We supply packaging dealers with tools for opening steel-strapped cases, bales and pallets. We need a one-hand strapping cutter for warehouse and yard staff.

1. It cuts steel strap up to 19 x 0.6 mm, of up to 900 MPa tensile strength, in one squeeze of at most 220 N at the middle of the hand.
2. The strap is tight on the pack. The cutter must get under it from the side, with an entry point no thicker than 2 mm, while it rests on the pack.
3. The strap must not slide out or fold between the cutting edges.
4. With the cutter on the pack and the handles fully open, at least 30 mm must stay free for gloved fingers between the handles and the pack, along the whole of a hand 85 mm wide.
5. The handles span at most 110 mm at mid-hand when the cut starts. When shut they stay at least 15 mm apart under the whole hand.
6. It is carried all day: at most 350 mm long in any direction and 650 g.
7. People will try it on wire, and will wrench it open. A full 400 N squeeze on a hard wire anywhere in the jaws, or 150 N spreading the handles, must not bend or break it.
8. The edges should last 10,000 cuts of the heaviest strap. Users won't adjust anything.
9. It lives in damp, unheated sheds and is used with gloves. An occasional wipe of oil is acceptable.
10. We expect to sell 20,000 a year and aim for a factory cost below 6 euros.

The maker is a hand-tool forge with its own machine shop and moulding presses. It has no dipping line for plastic, and no fitters to set each tool by hand at assembly.

---

**What the strap asks of one hand**

I take the strap's shear strength as three quarters of 900 MPa, about 680 MPa. Parallel edges would cut the whole width at once: 19 x 0.6 x 680 = 7750 N. With the strap's middle about 20 mm from a pivot, that is 155 Nm, and a 220 N hand would need a 700 mm handle. The limit is 350 mm, so the edges must cross at an angle and cut a little at a time.

An inclined edge needs about 0.5 x thickness² x shear strength / tan(angle). At the strap's far edge the angle is 7.3 degrees, which gives 0.5 x 0.36 x 680 / 0.128 = 955 N, 30 mm from the pivot. With the middle of the hand at 180 mm, that is 955 x 30 / 180 = 160 N. A hand at 130 mm would need 220 N before any friction. A compound linkage would lower the force, but it adds pivots and links that the cost aim can't carry and the force doesn't need. Two levers on one pivot will do.

The moving edge is better not straight. A straight one that opens the throat by 1.6 mm, with the handles 20 degrees open, would cross the strap's far edge at only about 4 degrees, and the hand would need about 300 N there. So I make it convex: two straight runs, 8 degrees apart, blended with a 120 mm radius. The angle then stays at roughly 4 to 7 degrees across the strap, low enough for friction to keep the strap from being pushed out. At 20 degrees the throat gapes 1.6 mm. Rated strap is bitten at 14 degrees and parted at 7.

**Under the strap, with room for knuckles**

One lever has to be the foot. Its sole is straight for about 50 mm, and its top is a wedge that ends in a point 1.5 mm high. Behind the wedge lies a straight cutting edge of 31 mm, with a throat that stops the strap about 11 mm ahead of the pivot, where leverage is best. The price is lift: the strap stands 8.5 mm off the pack at the wedge's crest and about 11.5 mm at the throat.

The foot lever runs up into the upper handle, and the blade lever is the lower one. If the lower handle lay parallel to the sole when shut, opening it 20 degrees would put the front of the hand more than 20 mm below the pack's surface. I set it 26.5 degrees above the sole instead. Fully open, it still leaves 36 mm for the fingers, between grip and pack, at the front of the hand.

The two edge forces are slightly offset and try to tip the strap into the joint. A 3 mm steel plate on the foot lever's outer face stands over the strap, 2.5 mm above the line of the cutting edge. The strap's end rises against it and stops. The plate doesn't clamp, so the cut end slides out. Its outer lower edge is bevelled.

**Two forgings around one plane**

Levers blanked from flat plate would lie side by side, and the hand would twist them as it squeezed. Forging lets both shanks lie centred on the cutting plane, while each hub keeps to its own side of it. At 20,000 a year the dies pay. Both levers are 42CrMo4, drop-forged with 7 degrees of draft, and quenched and tempered to 30 HRC, which can still be milled. The edges are then induction-hardened to 56 HRC, 1.2 mm deep, and ground. Screwed-in blades would add pieces, screws and threaded holes, so the cost aim rules them out.

The shanks are 16 mm deep, 8 mm thick on the foot lever and 7 mm on the blade lever. Under the grips they drop to tangs about 10 mm deep, which saves mass and keeps the grips slim. At the front of the lower tang, 58 mm from the hand's middle, a 400 N squeeze gives 400 x 58 / 95 mm³ = 245 MPa. The foot is worse off. A wire at the front of its edge, 42 mm out, takes 400 x 180 / 42 = 1.7 kN, and the root 31 mm behind it sees 1700 x 31 / 150 mm³ = 350 MPa. The throat's 1.6 mm radius raises that about 1.7 times at the surface, to 600 MPa. Steel at 30 HRC yields at about 800 MPa.

**Keeping the ground faces together without a fitter**

Thin strap folds between edges that stand apart. A plain bolt would need its nut set by feel on every tool, and it would loosen with wear. I use a shoulder bolt and a disc spring. The 9.97 mm journal passes through the blade lever and 5 mm into a socket in the foot lever. The nut draws the bolt's shoulder hard on to the socket's floor, so tightening can't pinch the joint. The journal's length, 13.22 mm, leaves 1.22 mm for a spring 1.55 mm high, and that 0.33 mm of squeeze presses the faces together with an estimated 1490 N.

Besides the spring's own height, three sizes set the squeeze: the blade's thickness and the socket's depth, each within 0.025 mm, and the journal's length within 0.01 mm. They must be gauged, but nobody adjusts anything.

At their worst, and with the shortest spring, they take 0.11 mm off the squeeze and leave about 1000 N. I estimate that a rated cut needs 660 N, so 0.08 mm can wear away first. A squeeze of 0.25 mm would leave only 675 N, and 0.003 mm for wear. Much more than 0.33 mm would press some springs flat: the tightest joint leaves 1.16 mm, and the thickest spring is 1.13 mm when flat.

In 10,000 cuts the spring's rim rubs along about 70 m. If oiled steel loses 3 mm³ per million newton-metres, 1000 N takes off 1000 x 70 x 3 / 1,000,000 = 0.2 mm³, or about 0.02 mm at the rim.

The bolt works in single shear. A wire in the throat, 11 mm out, puts 400 x 180 / 11 plus the hand's 400 N on it, about 7 kN. On an arm of about 4 mm, with 97 mm³ of section modulus, that is 290 MPa. Bolt steel 23MnB4, cold-headed and tempered to class 10.9, yields at about 900 MPa. The thread starts 7.5 mm beyond the cutting plane, but the 7.2 mm neck before it starts at 5 mm. If the neck took all the bending, it would see 7000 x 4 / 36.5 mm³ = 770 MPa besides the nut's pull. How much the socket spares it must be worked out before release; a deeper socket would spare it more.

**One pin, two jobs**

A 6 x 16 mm hardened dowel is pressed through the foot lever's hub, 15 mm behind the pivot. Its outer end keeps the plate from turning. Its inner end runs 3.3 mm deep in a curved track in the blade lever, and the end of the track is the open stop. Spreading the handles with 150 N loads it with 150 x 180 / 15.1 = 1.8 kN, or 1800 / (6 x 2.9) = about 100 MPa of bearing pressure on the length behind its end chamfer. The shut stop is a milled land on the blade lever's back, which meets a shoulder under the foot lever's neck.

There is no return spring and no catch. The hand spreads the handles, and two pieces are saved. Whether one gloved hand can do so against about 20 N of pivot drag is to be tested; if not, a return spring must be added.

**The remaining pieces**

The plate is C45 strip, blanked, hardened and painted. The two holes near its edge are drilled, because the webs beside them are too narrow to punch. The grips would suit dipping, but the maker has no line for it, so soft PVC is moulded over the primed tangs. Four shallow pockets in each tang key the grip as well as the bond. The dowel, the disc spring and the M8 nylon-insert lock nut are bought.

**Assembly**

Each finished lever gets its grip first. The dowel is pressed into the foot lever from the cutting side. The ground faces are oiled and the blade lever is laid over the dowel. Then come the disc spring, the bolt through both levers, the plate over bolt and dowel, and the nut, tightened to 15 Nm. Every tool cuts one piece of rated strap before packing.

**Check against the brief**

1. Hand force: 160 N by the sum above, and an estimated 180 N with the pivot's drag. To be tested.
2. Entry: the point is 1.5 mm, of 2 mm allowed. Met. How easily a very tight strap takes the 11.5 mm of lift is to be tested.
3. Slipping and folding: to be tested. The 2.5 mm slot takes strap easily, but lets it tip further than a closer one would. With every tolerance at its worst, the spring presses with about 1000 N, against the 660 N that I estimate a rated cut needs.
4. Room for the fingers: 36 mm between grip and pack at the front of the hand, where 30 mm is asked. Met.
5. Span: 98 mm at the first bite (at most 110); shut, 19 mm apart at the narrowest place under the hand (at least 15). Met.
6. Size: 315 mm from the point to the end of the upper grip, and about 550 g, against 350 mm and 650 g. Met.
7. Abuse: the highest stress worked out in the levers is 600 MPa, at the foot's throat, and spreading puts 100 MPa on the track; the steel yields at about 800 MPa. Met by calculation for the levers, but not shown for the bolt until its neck is worked out. The hard edge may still chip on wire, which is to be tested.
8. Edge life: to be tested. No adjustment: the spring takes up wear. With every tolerance at its worst it has 1000 - 660 = 340 N to spare for that, which lasts for about 0.08 mm of wear, against an estimated 0.02 mm in 10,000 cuts. The wear is to be tested together with the edges.
9. Damp: paint covers the levers and the plate, but the ground faces and the blackened bolt, nut, spring and dowel rely on oil. To be tested. The grips thin to about 0.9 mm over the steel's corners, where they will wear through first.
10. Cost: not costed, so the 6 euros aren't shown. Integral edges, bought small parts, one pivot and no return spring serve it, but forging, machining and bought parts must be priced before the dies are ordered.

One danger remains: nothing holds the cut strap, so only the free hand can keep the ends from springing away, and they can gash that hand or a face. The shear therefore carries a warning to wear gloves and eye protection and to keep face and body out of the strap's path. It is printed in white two-part ink on the blade lever's painted shank, on the side of the bolt's head, where about 45 x 12 mm lies flat ahead of the grip. The instructions repeat it. Neither holds the strap, so the danger stays open: the shear needs a sprung pad on each side of the cut to grip the ends, or the buyer must be asked whether the warning is enough.

design.py (build123d, millimetres) builds the pieces and their assembly, and ends with product, the parts list, where each made piece names the folder of its shop programs. Its other words: bodies: what moves as one, the first standing still; joins: how the copies of a body hold; joints: a tree, each at 0 in the pose drawn; holds_by: the pair that keeps a setting, or hand, or load; lifted: off the floor for this move; stops: copies that meet at the end of a range; order: each copy with the way it comes from, and how far; show: about six seconds of the product at work; stands: false if it is held, hung or bolted down; yearly: how many are made in a year; spec: the ratings, loads, sizes and flows of such a product; tolerances: datums, sizes and fits that matter, by piece.

FILE: design.py
"""Hand shear for steel strap up to 19 x 0.6."""
from functools import cache
from math import atan2, cos, degrees, hypot, radians, sin, tan

from build123d import *


# Levers and grips are drawn shut: origin on the pivot, X along the lower handle, the cut in the plane Z = 0.
POSE, PIVOT_HEIGHT = 11.3, 21.5
OPENING = 20  # rated strap is bitten at 14 and parted at 7

# Both forgings, parted at Z = 0
DRAFT, STOCK, EDGE_R, RAMP = 7, 1, 1.5, 25
SHANK_W, TANG_W, TANG_R, NOSE_R = 16, 10, 4.5, 2.8
PANEL_W, PANEL_DEPTH, PANEL_WALL = 7, 0.7, 35
RELIEF = 0.3  # run-out for the grinding wheel
KEY_L, KEY_W, KEY_DEPTH, KEY_FROM_END = 10, 4.5, 1, (11, 27)  # pockets in both faces of each tang, which key its grip

# Foot lever
FOOT_T, UPPER_T = 8.5, 8
EDGE_ANGLE, EDGE_DROP, THROAT, THROAT_R = 21, 10.5, 9.5, 1.6
FOOT_BEVEL = 85
TOE_X, TOE_TOP, HEEL, SOLE_ANGLE = -59.5, 5.4, (-10.5, -20.5), 26.5
HUB_AT, HUB_R, HUB_WALL = (7.5, -1), 16, 30
FACET_AT, FACET_R, FACET_SLOPE = (-24, 134), 148, 33
UPPER_ANGLE, OVAL_AT, OVAL_L = 12, (64, 26.6), 22
UPPER_TOP, UPPER_END, ARCH_X = 51.3, 249, 205
SHOULDER_Y, GROOVE_W, SHUT_PAD, PAD_RAMP = 13, 3, 27, 10  # the lap's shoulder, its groove, and its pad for the shut stop

# Blade lever
BLADE_T, LOWER_T, BOSS_END, BOSS_TOP = 7, 7, 44, 12
BACK, TIP_X, LOWER_END = 9.5, -52, 224.5
BLADE_BEVEL, BELLY_AHEAD, BELLY_DROP, BELLY_R = 82, 20, 13.9, 120  # the convex cutting edge
LAP_AT, LAP_ANGLE, LAP_GROOVE_W = (26.7, -6.5), 52, 5
LAND_FROM, LAND_TO, LAND_STOCK = 22, 37.5, 1.5  # milled land on the back, which meets the shut stop
PANEL_X, PANEL_L = 58.5, 41

# Hold-down plate
PLATE_T, SLOT_H, PLATE_BEVEL, PLATE_ROLL = 3, 2.5, 1.5, 0.4
PLATE_PIN_HOLE, PLATE_SINK, EYE_AT, EYE_D = 6.2, 8, (-17.3, 4), 6.4

# Pivot: a shoulder bolt, M8 x 1.25, with a DIN 985 lock nut
THREAD, PITCH, HEX_AF = 8, 1.25, 13
NUT_H, NUT_HEX_H, NUT_CROWN_D, NUT_RIM_D, NUT_TURN = 8, 5.5, 12.8, 9.8, 33
BORE, PLAY, SINK, BOLT_HOLE = 10, 0.03, 0.3, 8.2
SOCKET = 5  # the journal goes this far into the foot lever, and the nut draws its shoulder on to the floor
SPRING_D, SPRING_BORE, SPRING_T, SPRING_FREE = 20, 10.2, 1.1, 1.55  # DIN 2093 A 20 disc spring under the head
SPRING_H = SPRING_FREE - 0.33  # as fitted: it presses the blades together, with some force to spare for wear
BOLT_L, HEAD_H, BOLT_CORNER, JOURNAL_L = 30, 5.3, 0.2, SPRING_H + BLADE_T + SOCKET
ROLL_D, THREAD_START = THREAD - 0.65 * PITCH, JOURNAL_L + 2 * PITCH
SHOULDER_R = (BORE + BOLT_HOLE) / 4  # middle of the ring on which the bolt seats

# Pin: a hardened DIN 6325 dowel, 6 m6 x 16, that keeps the plate from turning
PIN_AT, PIN_D, PIN_L, PIN_DOME, PIN_PROUD = (15, -2), 6, 16, 0.9, 1.2
PIN_HOLE = 5.98  # reamed for a press fit
TRACK_W, TRACK_DEPTH = 6.4, 3.6  # its inner end runs in a track of the blade lever, whose upper end is the open stop
TRACK_R, PIN_ANGLE = hypot(*PIN_AT), degrees(atan2(PIN_AT[1], PIN_AT[0]))
TRACK_FROM, TRACK_TO = PIN_ANGLE - 1, PIN_ANGLE + OPENING - degrees((TRACK_W - PIN_D) / 2 / TRACK_R)

# Grips: moulded over the tangs instead of dipped
GRIP_T, LIP_R, GRIP_DRAFT = 13, 1, 2
STEADY_D = 2.5  # tip of the mould's pin, which steadies the tang by its last pocket and leaves a hole on the far side
DRIP_AT, DRIP_D, DRIP_TIP, DRIP_L = (226.5, 4.5), 6, 1.5, 4


def turned(x, y, angle, at=(0, 0)):
    a = radians(angle)
    return at[0] + x * cos(a) - y * sin(a), at[1] + x * sin(a) + y * cos(a)


def jaw(ahead, below):
    """A point ahead of the pivot along the foot's edge, and below the pivot square to it."""
    return turned(-ahead, -below, -EDGE_ANGLE)


def upper(along, side):
    """A point on the top (1) or the bottom (-1) of the upper shank, measured from its oval panel."""
    return turned(along, side * SHANK_W / 2, UPPER_ANGLE, OVAL_AT)


# Outlines, as corners with their radii
FORGED_TOE_X = TOE_X - 2.5
TOE = (FORGED_TOE_X, HEEL[1] + (HEEL[0] - FORGED_TOE_X) * tan(radians(SOLE_ANGLE)))
FOOT_OUTLINE = [
    (TOE, NOSE_R), (HEEL, 16), ((16.5, -18), 38), (upper(-26.5, -1), 26), (upper(69, -1), 150),
    ((ARCH_X, UPPER_TOP - TANG_W), 300), ((UPPER_END, UPPER_TOP - TANG_W), TANG_R), ((UPPER_END, UPPER_TOP), TANG_R),
    ((ARCH_X, UPPER_TOP), 300), ((139, 44.8), 8), (upper(70, 1), 5), (upper(-31, 1), 60), ((5, 17.8), 26), ((-10.3, 6.6), 6),
    (jaw(THROAT + 2 * STOCK, EDGE_DROP - 2 * STOCK), 3), ((-42, 7.3), 15), ((FORGED_TOE_X, 11), NOSE_R)]
BLADE_OUTLINE = [
    ((-66.5, 8), NOSE_R), (jaw(BELLY_AHEAD, BELLY_DROP + 2 * STOCK), BELLY_R), ((3, -12.6), 20),
    ((23, BACK - SHANK_W), 15), ((115, BACK - SHANK_W), 7), ((122, BACK - TANG_W), 10),
    ((LOWER_END, BACK - TANG_W), TANG_R), ((LOWER_END, BACK), TANG_R), ((LAND_TO, BACK), 4),
    ((LAND_TO - 4, BACK + LAND_STOCK), 6), ((LAND_FROM + 4, BACK + LAND_STOCK), 6), ((LAND_FROM, BACK), 4),
    ((10, BACK), 6), ((0, BOSS_TOP), 12), ((-10, BACK), 6)]
UPPER_KEYS = [(UPPER_END - back, UPPER_TOP - TANG_W / 2) for back in KEY_FROM_END]
LOWER_KEYS = [(LOWER_END - back, BACK - TANG_W / 2) for back in KEY_FROM_END]
PLATE_DROP = EDGE_DROP - SLOT_H
PLATE_OUTLINE = [
    (jaw(31, PLATE_DROP), 1.5), (jaw(7.5, PLATE_DROP), 4), ((-3.6, -10.5), 8), ((21, -7.6), 5), ((21, 1.4), 7),
    ((9, 7.9), 35), ((-9, 11.2), 55), ((-28.3, 7.2), 5)]

# Cutting edges, and the lead-in under the plate's nose
FOOT_EDGE = [jaw(THROAT + THROAT_R, EDGE_DROP), jaw(50, EDGE_DROP)]
BLADE_EDGE = [(58, 13.8), (BELLY_AHEAD, BELLY_DROP), (-12, 9.5)]  # ahead of the pivot, and below it
PLATE_EDGE = [jaw(35, PLATE_DROP), jaw(14, PLATE_DROP), jaw(9, PLATE_DROP + 2)]

# Shoulder of the foot lever: it clears the blade's boss, and the blade's back meets its pad when shut
STOP = [(-10, SHOULDER_Y), (SHUT_PAD - PAD_RAMP, SHOULDER_Y), (SHUT_PAD, BACK), (50, BACK)]

# Grips: the line of the back and the line of the belly, from the mouth to the end
UPPER_GRIP = (
    ((100, 44.4), (111, 46.9), (121, 49.2), (128, 50.6), (134, 49.7), (140, 47.4), (146, 47.3), (155, 48.3), (180, 51.1),
     (209, 53.2), (232, 53.4), (239, 53.4), (245, 53.1), (250, 51.1), (252.5, 47.3)),
    ((104.2, 24.5), (116, 26.9), (129, 29.5), (143, 31.8), (158, 34), (171, 35.6), (177, 35.9), (181, 35.9), (186, 37),
     (194, 37.8), (210, 38.8), (232, 39.2), (239, 39.2), (245, 39.5), (250, 41.5), (252.5, 45.3)))
LOWER_GRIP = (
    ((99, 11.7), (115, 11.7), (140, 11.6), (180, 11.6), (205, 11.6), (214, 11.6), (220, 11.4), (225.5, 9.2), (228, 5.5)),
    ((99, -8.8), (108, -8.8), (115, -7.9), (119, -6), (123, -3.8), (130, -2.7), (145, -2.7), (180, -2.9), (205, -3),
     (214, -3), (220, -2.7), (225.5, -0.3), (228, 3.5)))


def outline(corners):
    with BuildSketch() as sketch:
        with BuildLine():
            FilletPolyline([point for point, _ in corners], radius=[r for _, r in corners], close=True)
        make_face()
    return sketch.face()


def drafted(face, depth, draft=DRAFT):
    """What one forging die forms: drafted from the parting, and rounded at the bottom of the cavity."""
    with BuildPart() as half:
        extrude(face, abs(depth), taper=draft)
        fillet(half.faces().sort_by(Axis.Z)[-1].edges(), EDGE_R)
    return half.part if depth > 0 else half.part.mirror(Plane.XY)


def bevel(edge, angle, z=0):
    """What the wheel takes off an edge: the metal lies to its left, and rises from z at the angle (falls, if negative)."""
    rise = 10 if angle > 0 else -10
    way = edge % 0
    with BuildPart() as waste:
        with BuildSketch(Plane(edge @ 0 + Vector(0, 0, z), x_dir=(-way.Y, way.X, 0), z_dir=way)):
            run = rise / tan(radians(angle))
            with BuildLine():
                Polyline((-5, -rise / 10), (-run / 10, -rise / 10), (run, rise), (-5, rise), close=True)
            make_face()
        sweep(path=edge.moved(Pos(0, 0, z)), transition=Transition.RIGHT)
    return waste.part


def key_pockets(places, thickness):
    with BuildPart() as pockets:
        with BuildSketch(Plane.XY.offset(thickness / 2)), Locations(*places):
            SlotOverall(KEY_L, KEY_W)
        extrude(amount=-KEY_DEPTH, taper=PANEL_WALL)
        mirror(about=Plane.XY)
    return pockets.part


@cache
def foot_forging():
    side = outline(FOOT_OUTLINE)
    with BuildSketch() as head:
        with Locations(HUB_AT):
            Circle(HUB_R + FOOT_T * tan(radians(HUB_WALL)))
        Polygon((-90, -40), (20, -40), (20, 0), (0, 14), (-90, 30), align=None)
    with BuildPart() as forging:
        # Foot and hub stand above the shank
        add(drafted(side, FOOT_T + STOCK))
        add(Solid.extrude_taper(head.face(), (0, 0, FOOT_T + STOCK), HUB_WALL), mode=Mode.INTERSECT)
        add(drafted(side, UPPER_T / 2))
        add(drafted(side, -UPPER_T / 2))
        # Facet under the hub, from the heel to the neck
        with BuildSketch(Plane((*FACET_AT, FOOT_T), x_dir=turned(1, 0, -92), z_dir=turned(0, -1, -92))):
            fall = tan(radians(FACET_SLOPE))
            Polygon((FACET_R - 3, 3 * fall), (FACET_R + 12, -12 * fall), (FACET_R + 12, 3 * fall), align=None)
        revolve(axis=Axis((*FACET_AT, 0), (0, 0, 1)), revolution_arc=25, mode=Mode.SUBTRACT)
        # Oval panel
        for depth in (-0.1, PANEL_DEPTH):
            wall = depth * tan(radians(PANEL_WALL))
            with BuildSketch(Plane.XY.offset(UPPER_T / 2 - depth)), Locations(OVAL_AT):
                Ellipse(OVAL_L / 2 - wall, PANEL_W / 2 - wall, rotation=UPPER_ANGLE)
        loft(mode=Mode.SUBTRACT)
        add(key_pockets(UPPER_KEYS, UPPER_T), mode=Mode.SUBTRACT)
    return forging.part


@cache
def make_foot_lever():
    with BuildPart() as lever:
        add(foot_forging())
        # Seat for the plate
        split(bisect_by=Plane.XY.offset(FOOT_T), keep=Keep.BOTTOM)
        # Lap for the blade lever, with a groove along the stop shoulder
        with BuildSketch():
            Polygon((-70, -30), (STOP[-1][0], -30), *STOP[::-1], (-70, STOP[0][1]), align=None)
        extrude(amount=-UPPER_T, mode=Mode.SUBTRACT)
        with BuildSketch():
            with BuildLine():
                Polyline(STOP)
                offset(amount=GROOVE_W, side=Side.RIGHT)
            make_face()
        extrude(amount=RELIEF, dir=(0, 0, 1), mode=Mode.SUBTRACT)
        # Strap seat with its throat, wedge and point
        with BuildSketch():
            Polygon(jaw(THROAT, EDGE_DROP), jaw(THROAT, -12), jaw(70, -12), jaw(70, EDGE_DROP), align=None)
            fillet(vertices().sort_by(Axis.Y)[0], THROAT_R)
            Polygon((-30, TOE_TOP), (-30, 20), (-70, 20), (-70, 0), (TOE_X, 0), (TOE_X, TOE_TOP), align=None)
        extrude(amount=FOOT_T, dir=(0, 0, 1), mode=Mode.SUBTRACT)
        add(bevel(Wire.make_polygon(FOOT_EDGE, close=False), FOOT_BEVEL), mode=Mode.SUBTRACT)
        # Socket for the bolt's journal, and holes for its thread and for the pin
        with Locations(Plane.XY.reverse()):
            CounterSinkHole(BORE / 2, BORE / 2 + SINK, SOCKET, counter_sink_angle=90)
            Hole(BOLT_HOLE / 2)
        with Locations(Plane(PIN_AT, z_dir=(0, 0, -1))):
            CounterSinkHole(PIN_HOLE / 2, PIN_D / 2 + SINK, counter_sink_angle=90)
    return lever.part


def blade_edge(stock=0):
    with BuildLine() as edge:
        FilletPolyline([jaw(ahead, below + stock) for ahead, below in BLADE_EDGE], radius=BELLY_R)
    return edge.wire()


@cache
def blade_forging():
    side = outline(BLADE_OUTLINE)
    with BuildPart() as forging:
        # Blade and hub, which run out into the shank on the far side
        add(drafted(side, -BLADE_T - STOCK))
        split(bisect_by=Plane((BOSS_END, 0, -BLADE_T)).rotated((0, -RAMP, 0)))
        add(drafted(side, LOWER_T / 2))
        add(drafted(side, -LOWER_T / 2))
        # The shank rises out of the lap
        with BuildSketch(Plane((*LAP_AT, STOCK), x_dir=turned(0, -1, LAP_ANGLE), z_dir=turned(-1, 0, LAP_ANGLE))):
            Polygon((-STOCK, 0), (10 - STOCK, 10 * tan(radians(RAMP))), (-100, 10), (-100, 0), align=None)
        extrude(amount=100, both=True, mode=Mode.SUBTRACT)
        # Long panel
        with BuildSketch(Plane.XY.offset(LOWER_T / 2)), Locations((PANEL_X, BACK - SHANK_W / 2)):
            SlotOverall(PANEL_L, PANEL_W)
        extrude(amount=-PANEL_DEPTH, taper=PANEL_WALL, mode=Mode.SUBTRACT)
        add(key_pockets(LOWER_KEYS, LOWER_T), mode=Mode.SUBTRACT)
    return forging.part


@cache
def make_blade_lever():
    with BuildPart() as lever:
        add(blade_forging())
        # Seat for the disc spring, and the blunt tip
        split(bisect_by=Plane.XY.offset(-BLADE_T))
        split(bisect_by=Plane.YZ.offset(TIP_X))
        # Land for the shut stop
        with Locations((LAND_FROM - 2, BACK)):
            Box(LAND_TO - LAND_FROM + 4, 2 * LAND_STOCK, 3 * BLADE_T, align=(Align.MIN, Align.MIN, Align.CENTER), mode=Mode.SUBTRACT)
        # Lap for the foot lever, with a groove along its shoulder
        for width, floor in ((150, 0), (LAP_GROOVE_W, -RELIEF)):
            with BuildSketch(Plane.XY.offset(floor)), Locations(Pos(LAP_AT) * Rot(0, 0, LAP_ANGLE)):
                Rectangle(150, width, align=(Align.CENTER, Align.MIN))
            extrude(amount=LOWER_T, mode=Mode.SUBTRACT)
        # Track for the pin
        with BuildSketch():
            with BuildLine(mode=Mode.PRIVATE):
                arc = CenterArc((0, 0), TRACK_R, TRACK_FROM, TRACK_TO - TRACK_FROM)
            SlotArc(arc, TRACK_W)
        extrude(amount=TRACK_DEPTH, dir=(0, 0, -1), mode=Mode.SUBTRACT)
        add(bevel(blade_edge(), -BLADE_BEVEL), mode=Mode.SUBTRACT)
        with Locations(Plane.XY.reverse().offset(BLADE_T)):
            CounterSinkHole(BORE / 2, BORE / 2 + SINK, counter_sink_angle=90)
    return lever.part


def make_hold_down_plate():
    with BuildPart() as plate:
        extrude(outline(PLATE_OUTLINE), PLATE_T)
        fillet(plate.faces().sort_by(Axis.Z)[-1].edges(), PLATE_ROLL)
        add(bevel(Wire.make_polygon(PLATE_EDGE, close=False), 45, PLATE_T - PLATE_BEVEL), mode=Mode.SUBTRACT)
        Hole(BOLT_HOLE / 2)
        with Locations(EYE_AT):
            Hole(EYE_D / 2)
        with Locations((*PIN_AT, PLATE_T)):
            CounterSinkHole(PLATE_PIN_HOLE / 2, PLATE_SINK / 2, counter_sink_angle=90)
    return plate.part


@cache
def grip_half(lines):
    """The near half of a grip's outer body, lofted through full sections between its back and its belly."""
    back, belly = (Edge.make_spline([Vector(p) for p in line]) for line in lines)
    steps, lean = 48, tan(radians(GRIP_DRAFT))
    sections = []
    for k in range(steps + 1):
        a, b = back @ (k / steps), belly @ (k / steps)
        across = b - a
        up = Vector(lean * (1 - 2 * k / steps), 0, 1) * min(GRIP_T / 2, 0.45 * across.length)
        arch = [a + across * s + up * h for s, h in ((0, 0), (0.015, 0.8), (0.2, 1.2), (0.8, 1.2), (0.985, 0.8), (1, 0))]
        sections.append(Wire([Edge.make_bezier(*arch), Edge.make_line(b, a)]))
    with BuildPart() as half:
        add(Solid.make_loft(sections))
        mouth = half.faces().sort_by(Axis.X)[0]
        fillet(mouth.edges().sort_by(Axis.Z)[-1], LIP_R)
    return half.part


def drip():
    with BuildPart() as drop:
        with BuildSketch(Pos(DRIP_AT)):
            with BuildLine():
                Polyline((0, DRIP_D / 2), (0, 0), (DRIP_L, 0), (DRIP_L, DRIP_TIP / 2))
                TangentArc((DRIP_L, DRIP_TIP / 2), (0, DRIP_D / 2), tangent=(-1, 0.3))
            make_face()
        revolve(axis=Axis((*DRIP_AT, 0), (1, 0, 0)))
    return drop.part


def steady_pin(key, thickness):
    """The mould's pin, which stands in the far pocket of a tang."""
    with BuildPart() as pin:
        with BuildSketch(Plane((*key, KEY_DEPTH - thickness / 2), z_dir=(0, 0, -1))):
            Circle(STEADY_D / 2)
        extrude(amount=GRIP_T / 2, taper=-GRIP_DRAFT)
    return pin.part


def make_upper_grip():
    with BuildPart() as grip:
        add(grip_half(UPPER_GRIP))
        mirror(about=Plane.XY)
        add(make_foot_lever(), mode=Mode.SUBTRACT)
        add(steady_pin(UPPER_KEYS[0], UPPER_T), mode=Mode.SUBTRACT)
    return grip.part


def make_lower_grip():
    with BuildPart() as grip:
        add(grip_half(LOWER_GRIP))
        mirror(about=Plane.XY)
        add(drip())
        add(make_blade_lever(), mode=Mode.SUBTRACT)
        add(steady_pin(LOWER_KEYS[0], LOWER_T), mode=Mode.SUBTRACT)
    return grip.part


def journal_profile(stock=0):
    """What is ground on the bolt: from the corner under its head, along the journal and down the shoulder."""
    r, end = (BORE - PLAY) / 2 + stock, JOURNAL_L + stock
    return [(r + BOLT_CORNER, 0), (r, BOLT_CORNER), (r, end - BOLT_CORNER), (r - BOLT_CORNER, end),
            (ROLL_D / 2 + BOLT_CORNER, end), (ROLL_D / 2, end + BOLT_CORNER)]


def bolt_profile(shank_d, stock=0):
    """Half section of the bolt, with the head's bearing face at Z = 0."""
    # Chamfered head, journal and neck
    flat, corner = HEX_AF / 2, HEX_AF / 2 / cos(radians(30)) + 0.1
    return [(0, -HEAD_H), (flat - 0.2, -HEAD_H), (corner, 0.7 - HEAD_H), (corner, -0.5), (flat - 0.2, 0), *journal_profile(stock),
            (ROLL_D / 2, THREAD_START), (shank_d / 2, THREAD_START), (shank_d / 2, BOLT_L - 1.1), (3.1, BOLT_L - 0.3), (0, BOLT_L)]


def make_pivot_bolt():
    with BuildPart() as bolt:
        with BuildSketch(Plane.XZ):
            Polygon(bolt_profile(THREAD), align=None)
        revolve(axis=Axis.Z)
        with BuildSketch():
            RegularPolygon(HEX_AF / 2, 6, major_radius=False)
        extrude(amount=BOLT_L, both=True, mode=Mode.INTERSECT)
    return bolt.part


def make_disc_spring():
    with BuildPart() as spring:
        with BuildSketch(Plane.XZ):
            inner, outer = SPRING_BORE / 2, SPRING_D / 2
            Polygon((inner + 0.15, 0), (outer, SPRING_H - SPRING_T), (outer, SPRING_H), (inner, SPRING_T), (inner, 0.15), align=None)
        revolve(axis=Axis.Z)
    return spring.part


def make_nut():
    with BuildPart() as nut:
        Cylinder(HEX_AF / 2 + 1.1, NUT_HEX_H, align=(Align.CENTER, Align.CENTER, Align.MIN))
        chamfer(nut.edges().filter_by(GeomType.CIRCLE), 1.15)
        with BuildSketch():
            RegularPolygon(HEX_AF / 2, 6, major_radius=False)
        extrude(amount=NUT_HEX_H, mode=Mode.INTERSECT)
        # Crown, rolled over the locking ring
        Cylinder(NUT_CROWN_D / 2, NUT_H, align=(Align.CENTER, Align.CENTER, Align.MIN))
        fillet(nut.edges().sort_by(Axis.Z)[-1], 1)
        with Locations((0, 0, NUT_H)):
            CounterBoreHole(THREAD / 2, NUT_RIM_D / 2, 0.5)
    return nut.part


def make_locating_pin():
    with BuildPart() as pin:
        with BuildSketch(Plane.XZ):
            with BuildLine():
                side = Polyline((0, PIN_L), (0, 0), (PIN_D / 2 - 0.4, 0), (PIN_D / 2, 0.4), (PIN_D / 2, PIN_L - PIN_DOME))
                TangentArc(side @ 0, side @ 1, tangent=(1, 0))
            make_face()
        revolve(axis=Axis.Z)
    return pin.part


PLACE = Pos(0, 0, PIVOT_HEIGHT) * Rot(90, 0, 0) * Rot(0, 0, POSE)

if __name__ == "__main__":
    assembly = Compound(children=[
        PLACE * make_foot_lever(),  # Foot lever-1
        PLACE * make_blade_lever(),  # Blade lever-1
        PLACE * make_upper_grip(),  # Upper grip-1
        PLACE * make_lower_grip(),  # Lower grip-1
        PLACE * Pos(0, 0, FOOT_T) * make_hold_down_plate(),  # Hold-down plate-1
        PLACE * Pos(*PIN_AT, FOOT_T + PLATE_T + PIN_PROUD - PIN_L) * make_locating_pin(),  # Locating pin-1
        PLACE * Pos(0, 0, -BLADE_T - SPRING_H) * make_disc_spring(),  # Disc spring-1
        PLACE * Pos(0, 0, -BLADE_T - SPRING_H) * make_pivot_bolt(),  # Pivot bolt-1
        PLACE * Pos(0, 0, FOOT_T + PLATE_T) * Rot(0, 0, NUT_TURN) * make_nut(),  # Nut-1
    ])

product = {
    "name": "Steel strap shear",
    "yearly": 20000,

    "pieces": {
        # Both forgings are quenched and tempered to 30 HRC as part of the forge step
        "Foot lever": {"folder": "foot_lever", "material": "alloy steel 42CrMo4", "finish": "black paint"},
        # The blade lever's warning is printed on its paint, in white
        "Blade lever": {"folder": "blade_lever", "material": "alloy steel 42CrMo4", "finish": "black paint"},
        # Both grips are soft, plasticised PVC
        "Upper grip": {"folder": "upper_grip", "material": "PVC", "finish": "#f8d030 plastic"},
        "Lower grip": {"folder": "lower_grip", "material": "PVC", "finish": "#f8d030 plastic"},
        "Hold-down plate": {"folder": "hold_down_plate", "material": "steel C45", "finish": "black paint"},
        "Pivot bolt": {"folder": "pivot_bolt", "material": "bolt steel 23MnB4", "finish": "blackened steel",
                       "threads": [{"male": True, "d": THREAD, "pitch": PITCH, "from": [0, 0, THREAD_START], "to": [0, 0, BOLT_L]}]},
        "Locating pin": {"bought": f"hardened dowel pin DIN 6325 {PIN_D} m6 x {PIN_L}", "material": "bearing steel 100Cr6", "finish": "blackened steel"},
        "Disc spring": {"bought": f"disc spring DIN 2093 A {SPRING_D} x {SPRING_BORE} x {SPRING_T}, free height {SPRING_FREE}",
                        "material": "spring steel", "finish": "blackened steel"},
        "Nut": {"bought": "nylon-insert lock nut DIN 985 M8, class 8", "material": "bolt steel 23MnB4", "finish": "blackened steel",
                "threads": [{"male": False, "d": THREAD, "pitch": PITCH, "from": [0, 0, 0], "to": [0, 0, NUT_H - 0.5]}]},
    },
    # The blade's thickness, the socket's depth and the journal's length set the squeeze of the disc spring
    "tolerances": {
        "Blade lever": {"datums": [[-BORE, 0, 0], [BORE / 2, 0, -BLADE_T / 2]], "features": [{"at": [-BORE, 0, -BLADE_T], "place": 0.025}]},
        "Foot lever": {"datums": [[0, -BORE, 0], [BORE / 2, 0, SOCKET / 2]], "features": [{"at": [SHOULDER_R, 0, SOCKET], "place": 0.025}]},
        "Pivot bolt": {"datums": [[(BORE + HEX_AF) / 4, 0, 0], [(BORE - PLAY) / 2, 0, BLADE_T]],
                       "features": [{"at": [SHOULDER_R, 0, JOURNAL_L], "place": 0.01}]},
    },
    "bodies": {
        "foot": ["Foot lever-1", "Upper grip-1", "Hold-down plate-1", "Locating pin-1", "Pivot bolt-1", "Disc spring-1", "Nut-1"],
        "blade": ["Blade lever-1", "Lower grip-1"],
    },
    # Each grip bonds to the primer on its tang, and fills the tang's pockets
    "joins": [["Upper grip-1", "Foot lever-1", "overmould"], ["Lower grip-1", "Blade lever-1", "overmould"],
              ["Locating pin-1", "Foot lever-1", "press"]],
    # No return spring and no catch: the hand holds the shear clear of the floor, spreads it and shuts it
    "joints": [{"name": "open", "type": "hinge", "on": "foot", "moves": "blade", "at": [0, 0, PIVOT_HEIGHT], "axis": [0, 1, 0],
                "range": [0, OPENING], "holds_by": "hand", "lifted": True}],
    "stops": [{"joint": "open", "at": 0, "between": ["Blade lever-1", "Foot lever-1"]},
              {"joint": "open", "at": OPENING, "between": ["Blade lever-1", "Locating pin-1"]}],
    # The grips are not slid on: each is formed in place on its tang
    "order": [
        {"put": ["Foot lever-1"]},
        {"put": ["Upper grip-1"], "from": [1, 0, 0], "travel": 160},
        {"put": ["Locating pin-1"], "from": [0, 1, 0], "travel": 20},
        {"group": "blade", "steps": [{"put": ["Blade lever-1"]}, {"put": ["Lower grip-1"], "from": [1, 0, 0], "travel": 135}]},
        {"put": ["@blade"], "from": [0, 1, 0], "travel": 20},
        {"put": ["Disc spring-1"], "from": [0, 1, 0], "travel": 10},
        {"put": ["Pivot bolt-1"], "from": [0, 1, 0], "travel": 35},
        {"put": ["Hold-down plate-1"], "from": [0, -1, 0], "travel": 20},
        {"put": ["Nut-1"], "from": [0, -1, 0], "travel": 15},
    ],
    "show": [{"move": {"open": OPENING}, "seconds": 1.3}, {"move": {"open": 0}, "seconds": 1.7},
             {"move": {"open": OPENING}, "seconds": 1.3}, {"move": {"open": 0}, "seconds": 1.7}],
    "stands": False,
    "spec": {"size": [300, None, None], "grams": 550, "loads": [{"joint": "open", "newtons": 400}]},  # a hand's full squeeze
}
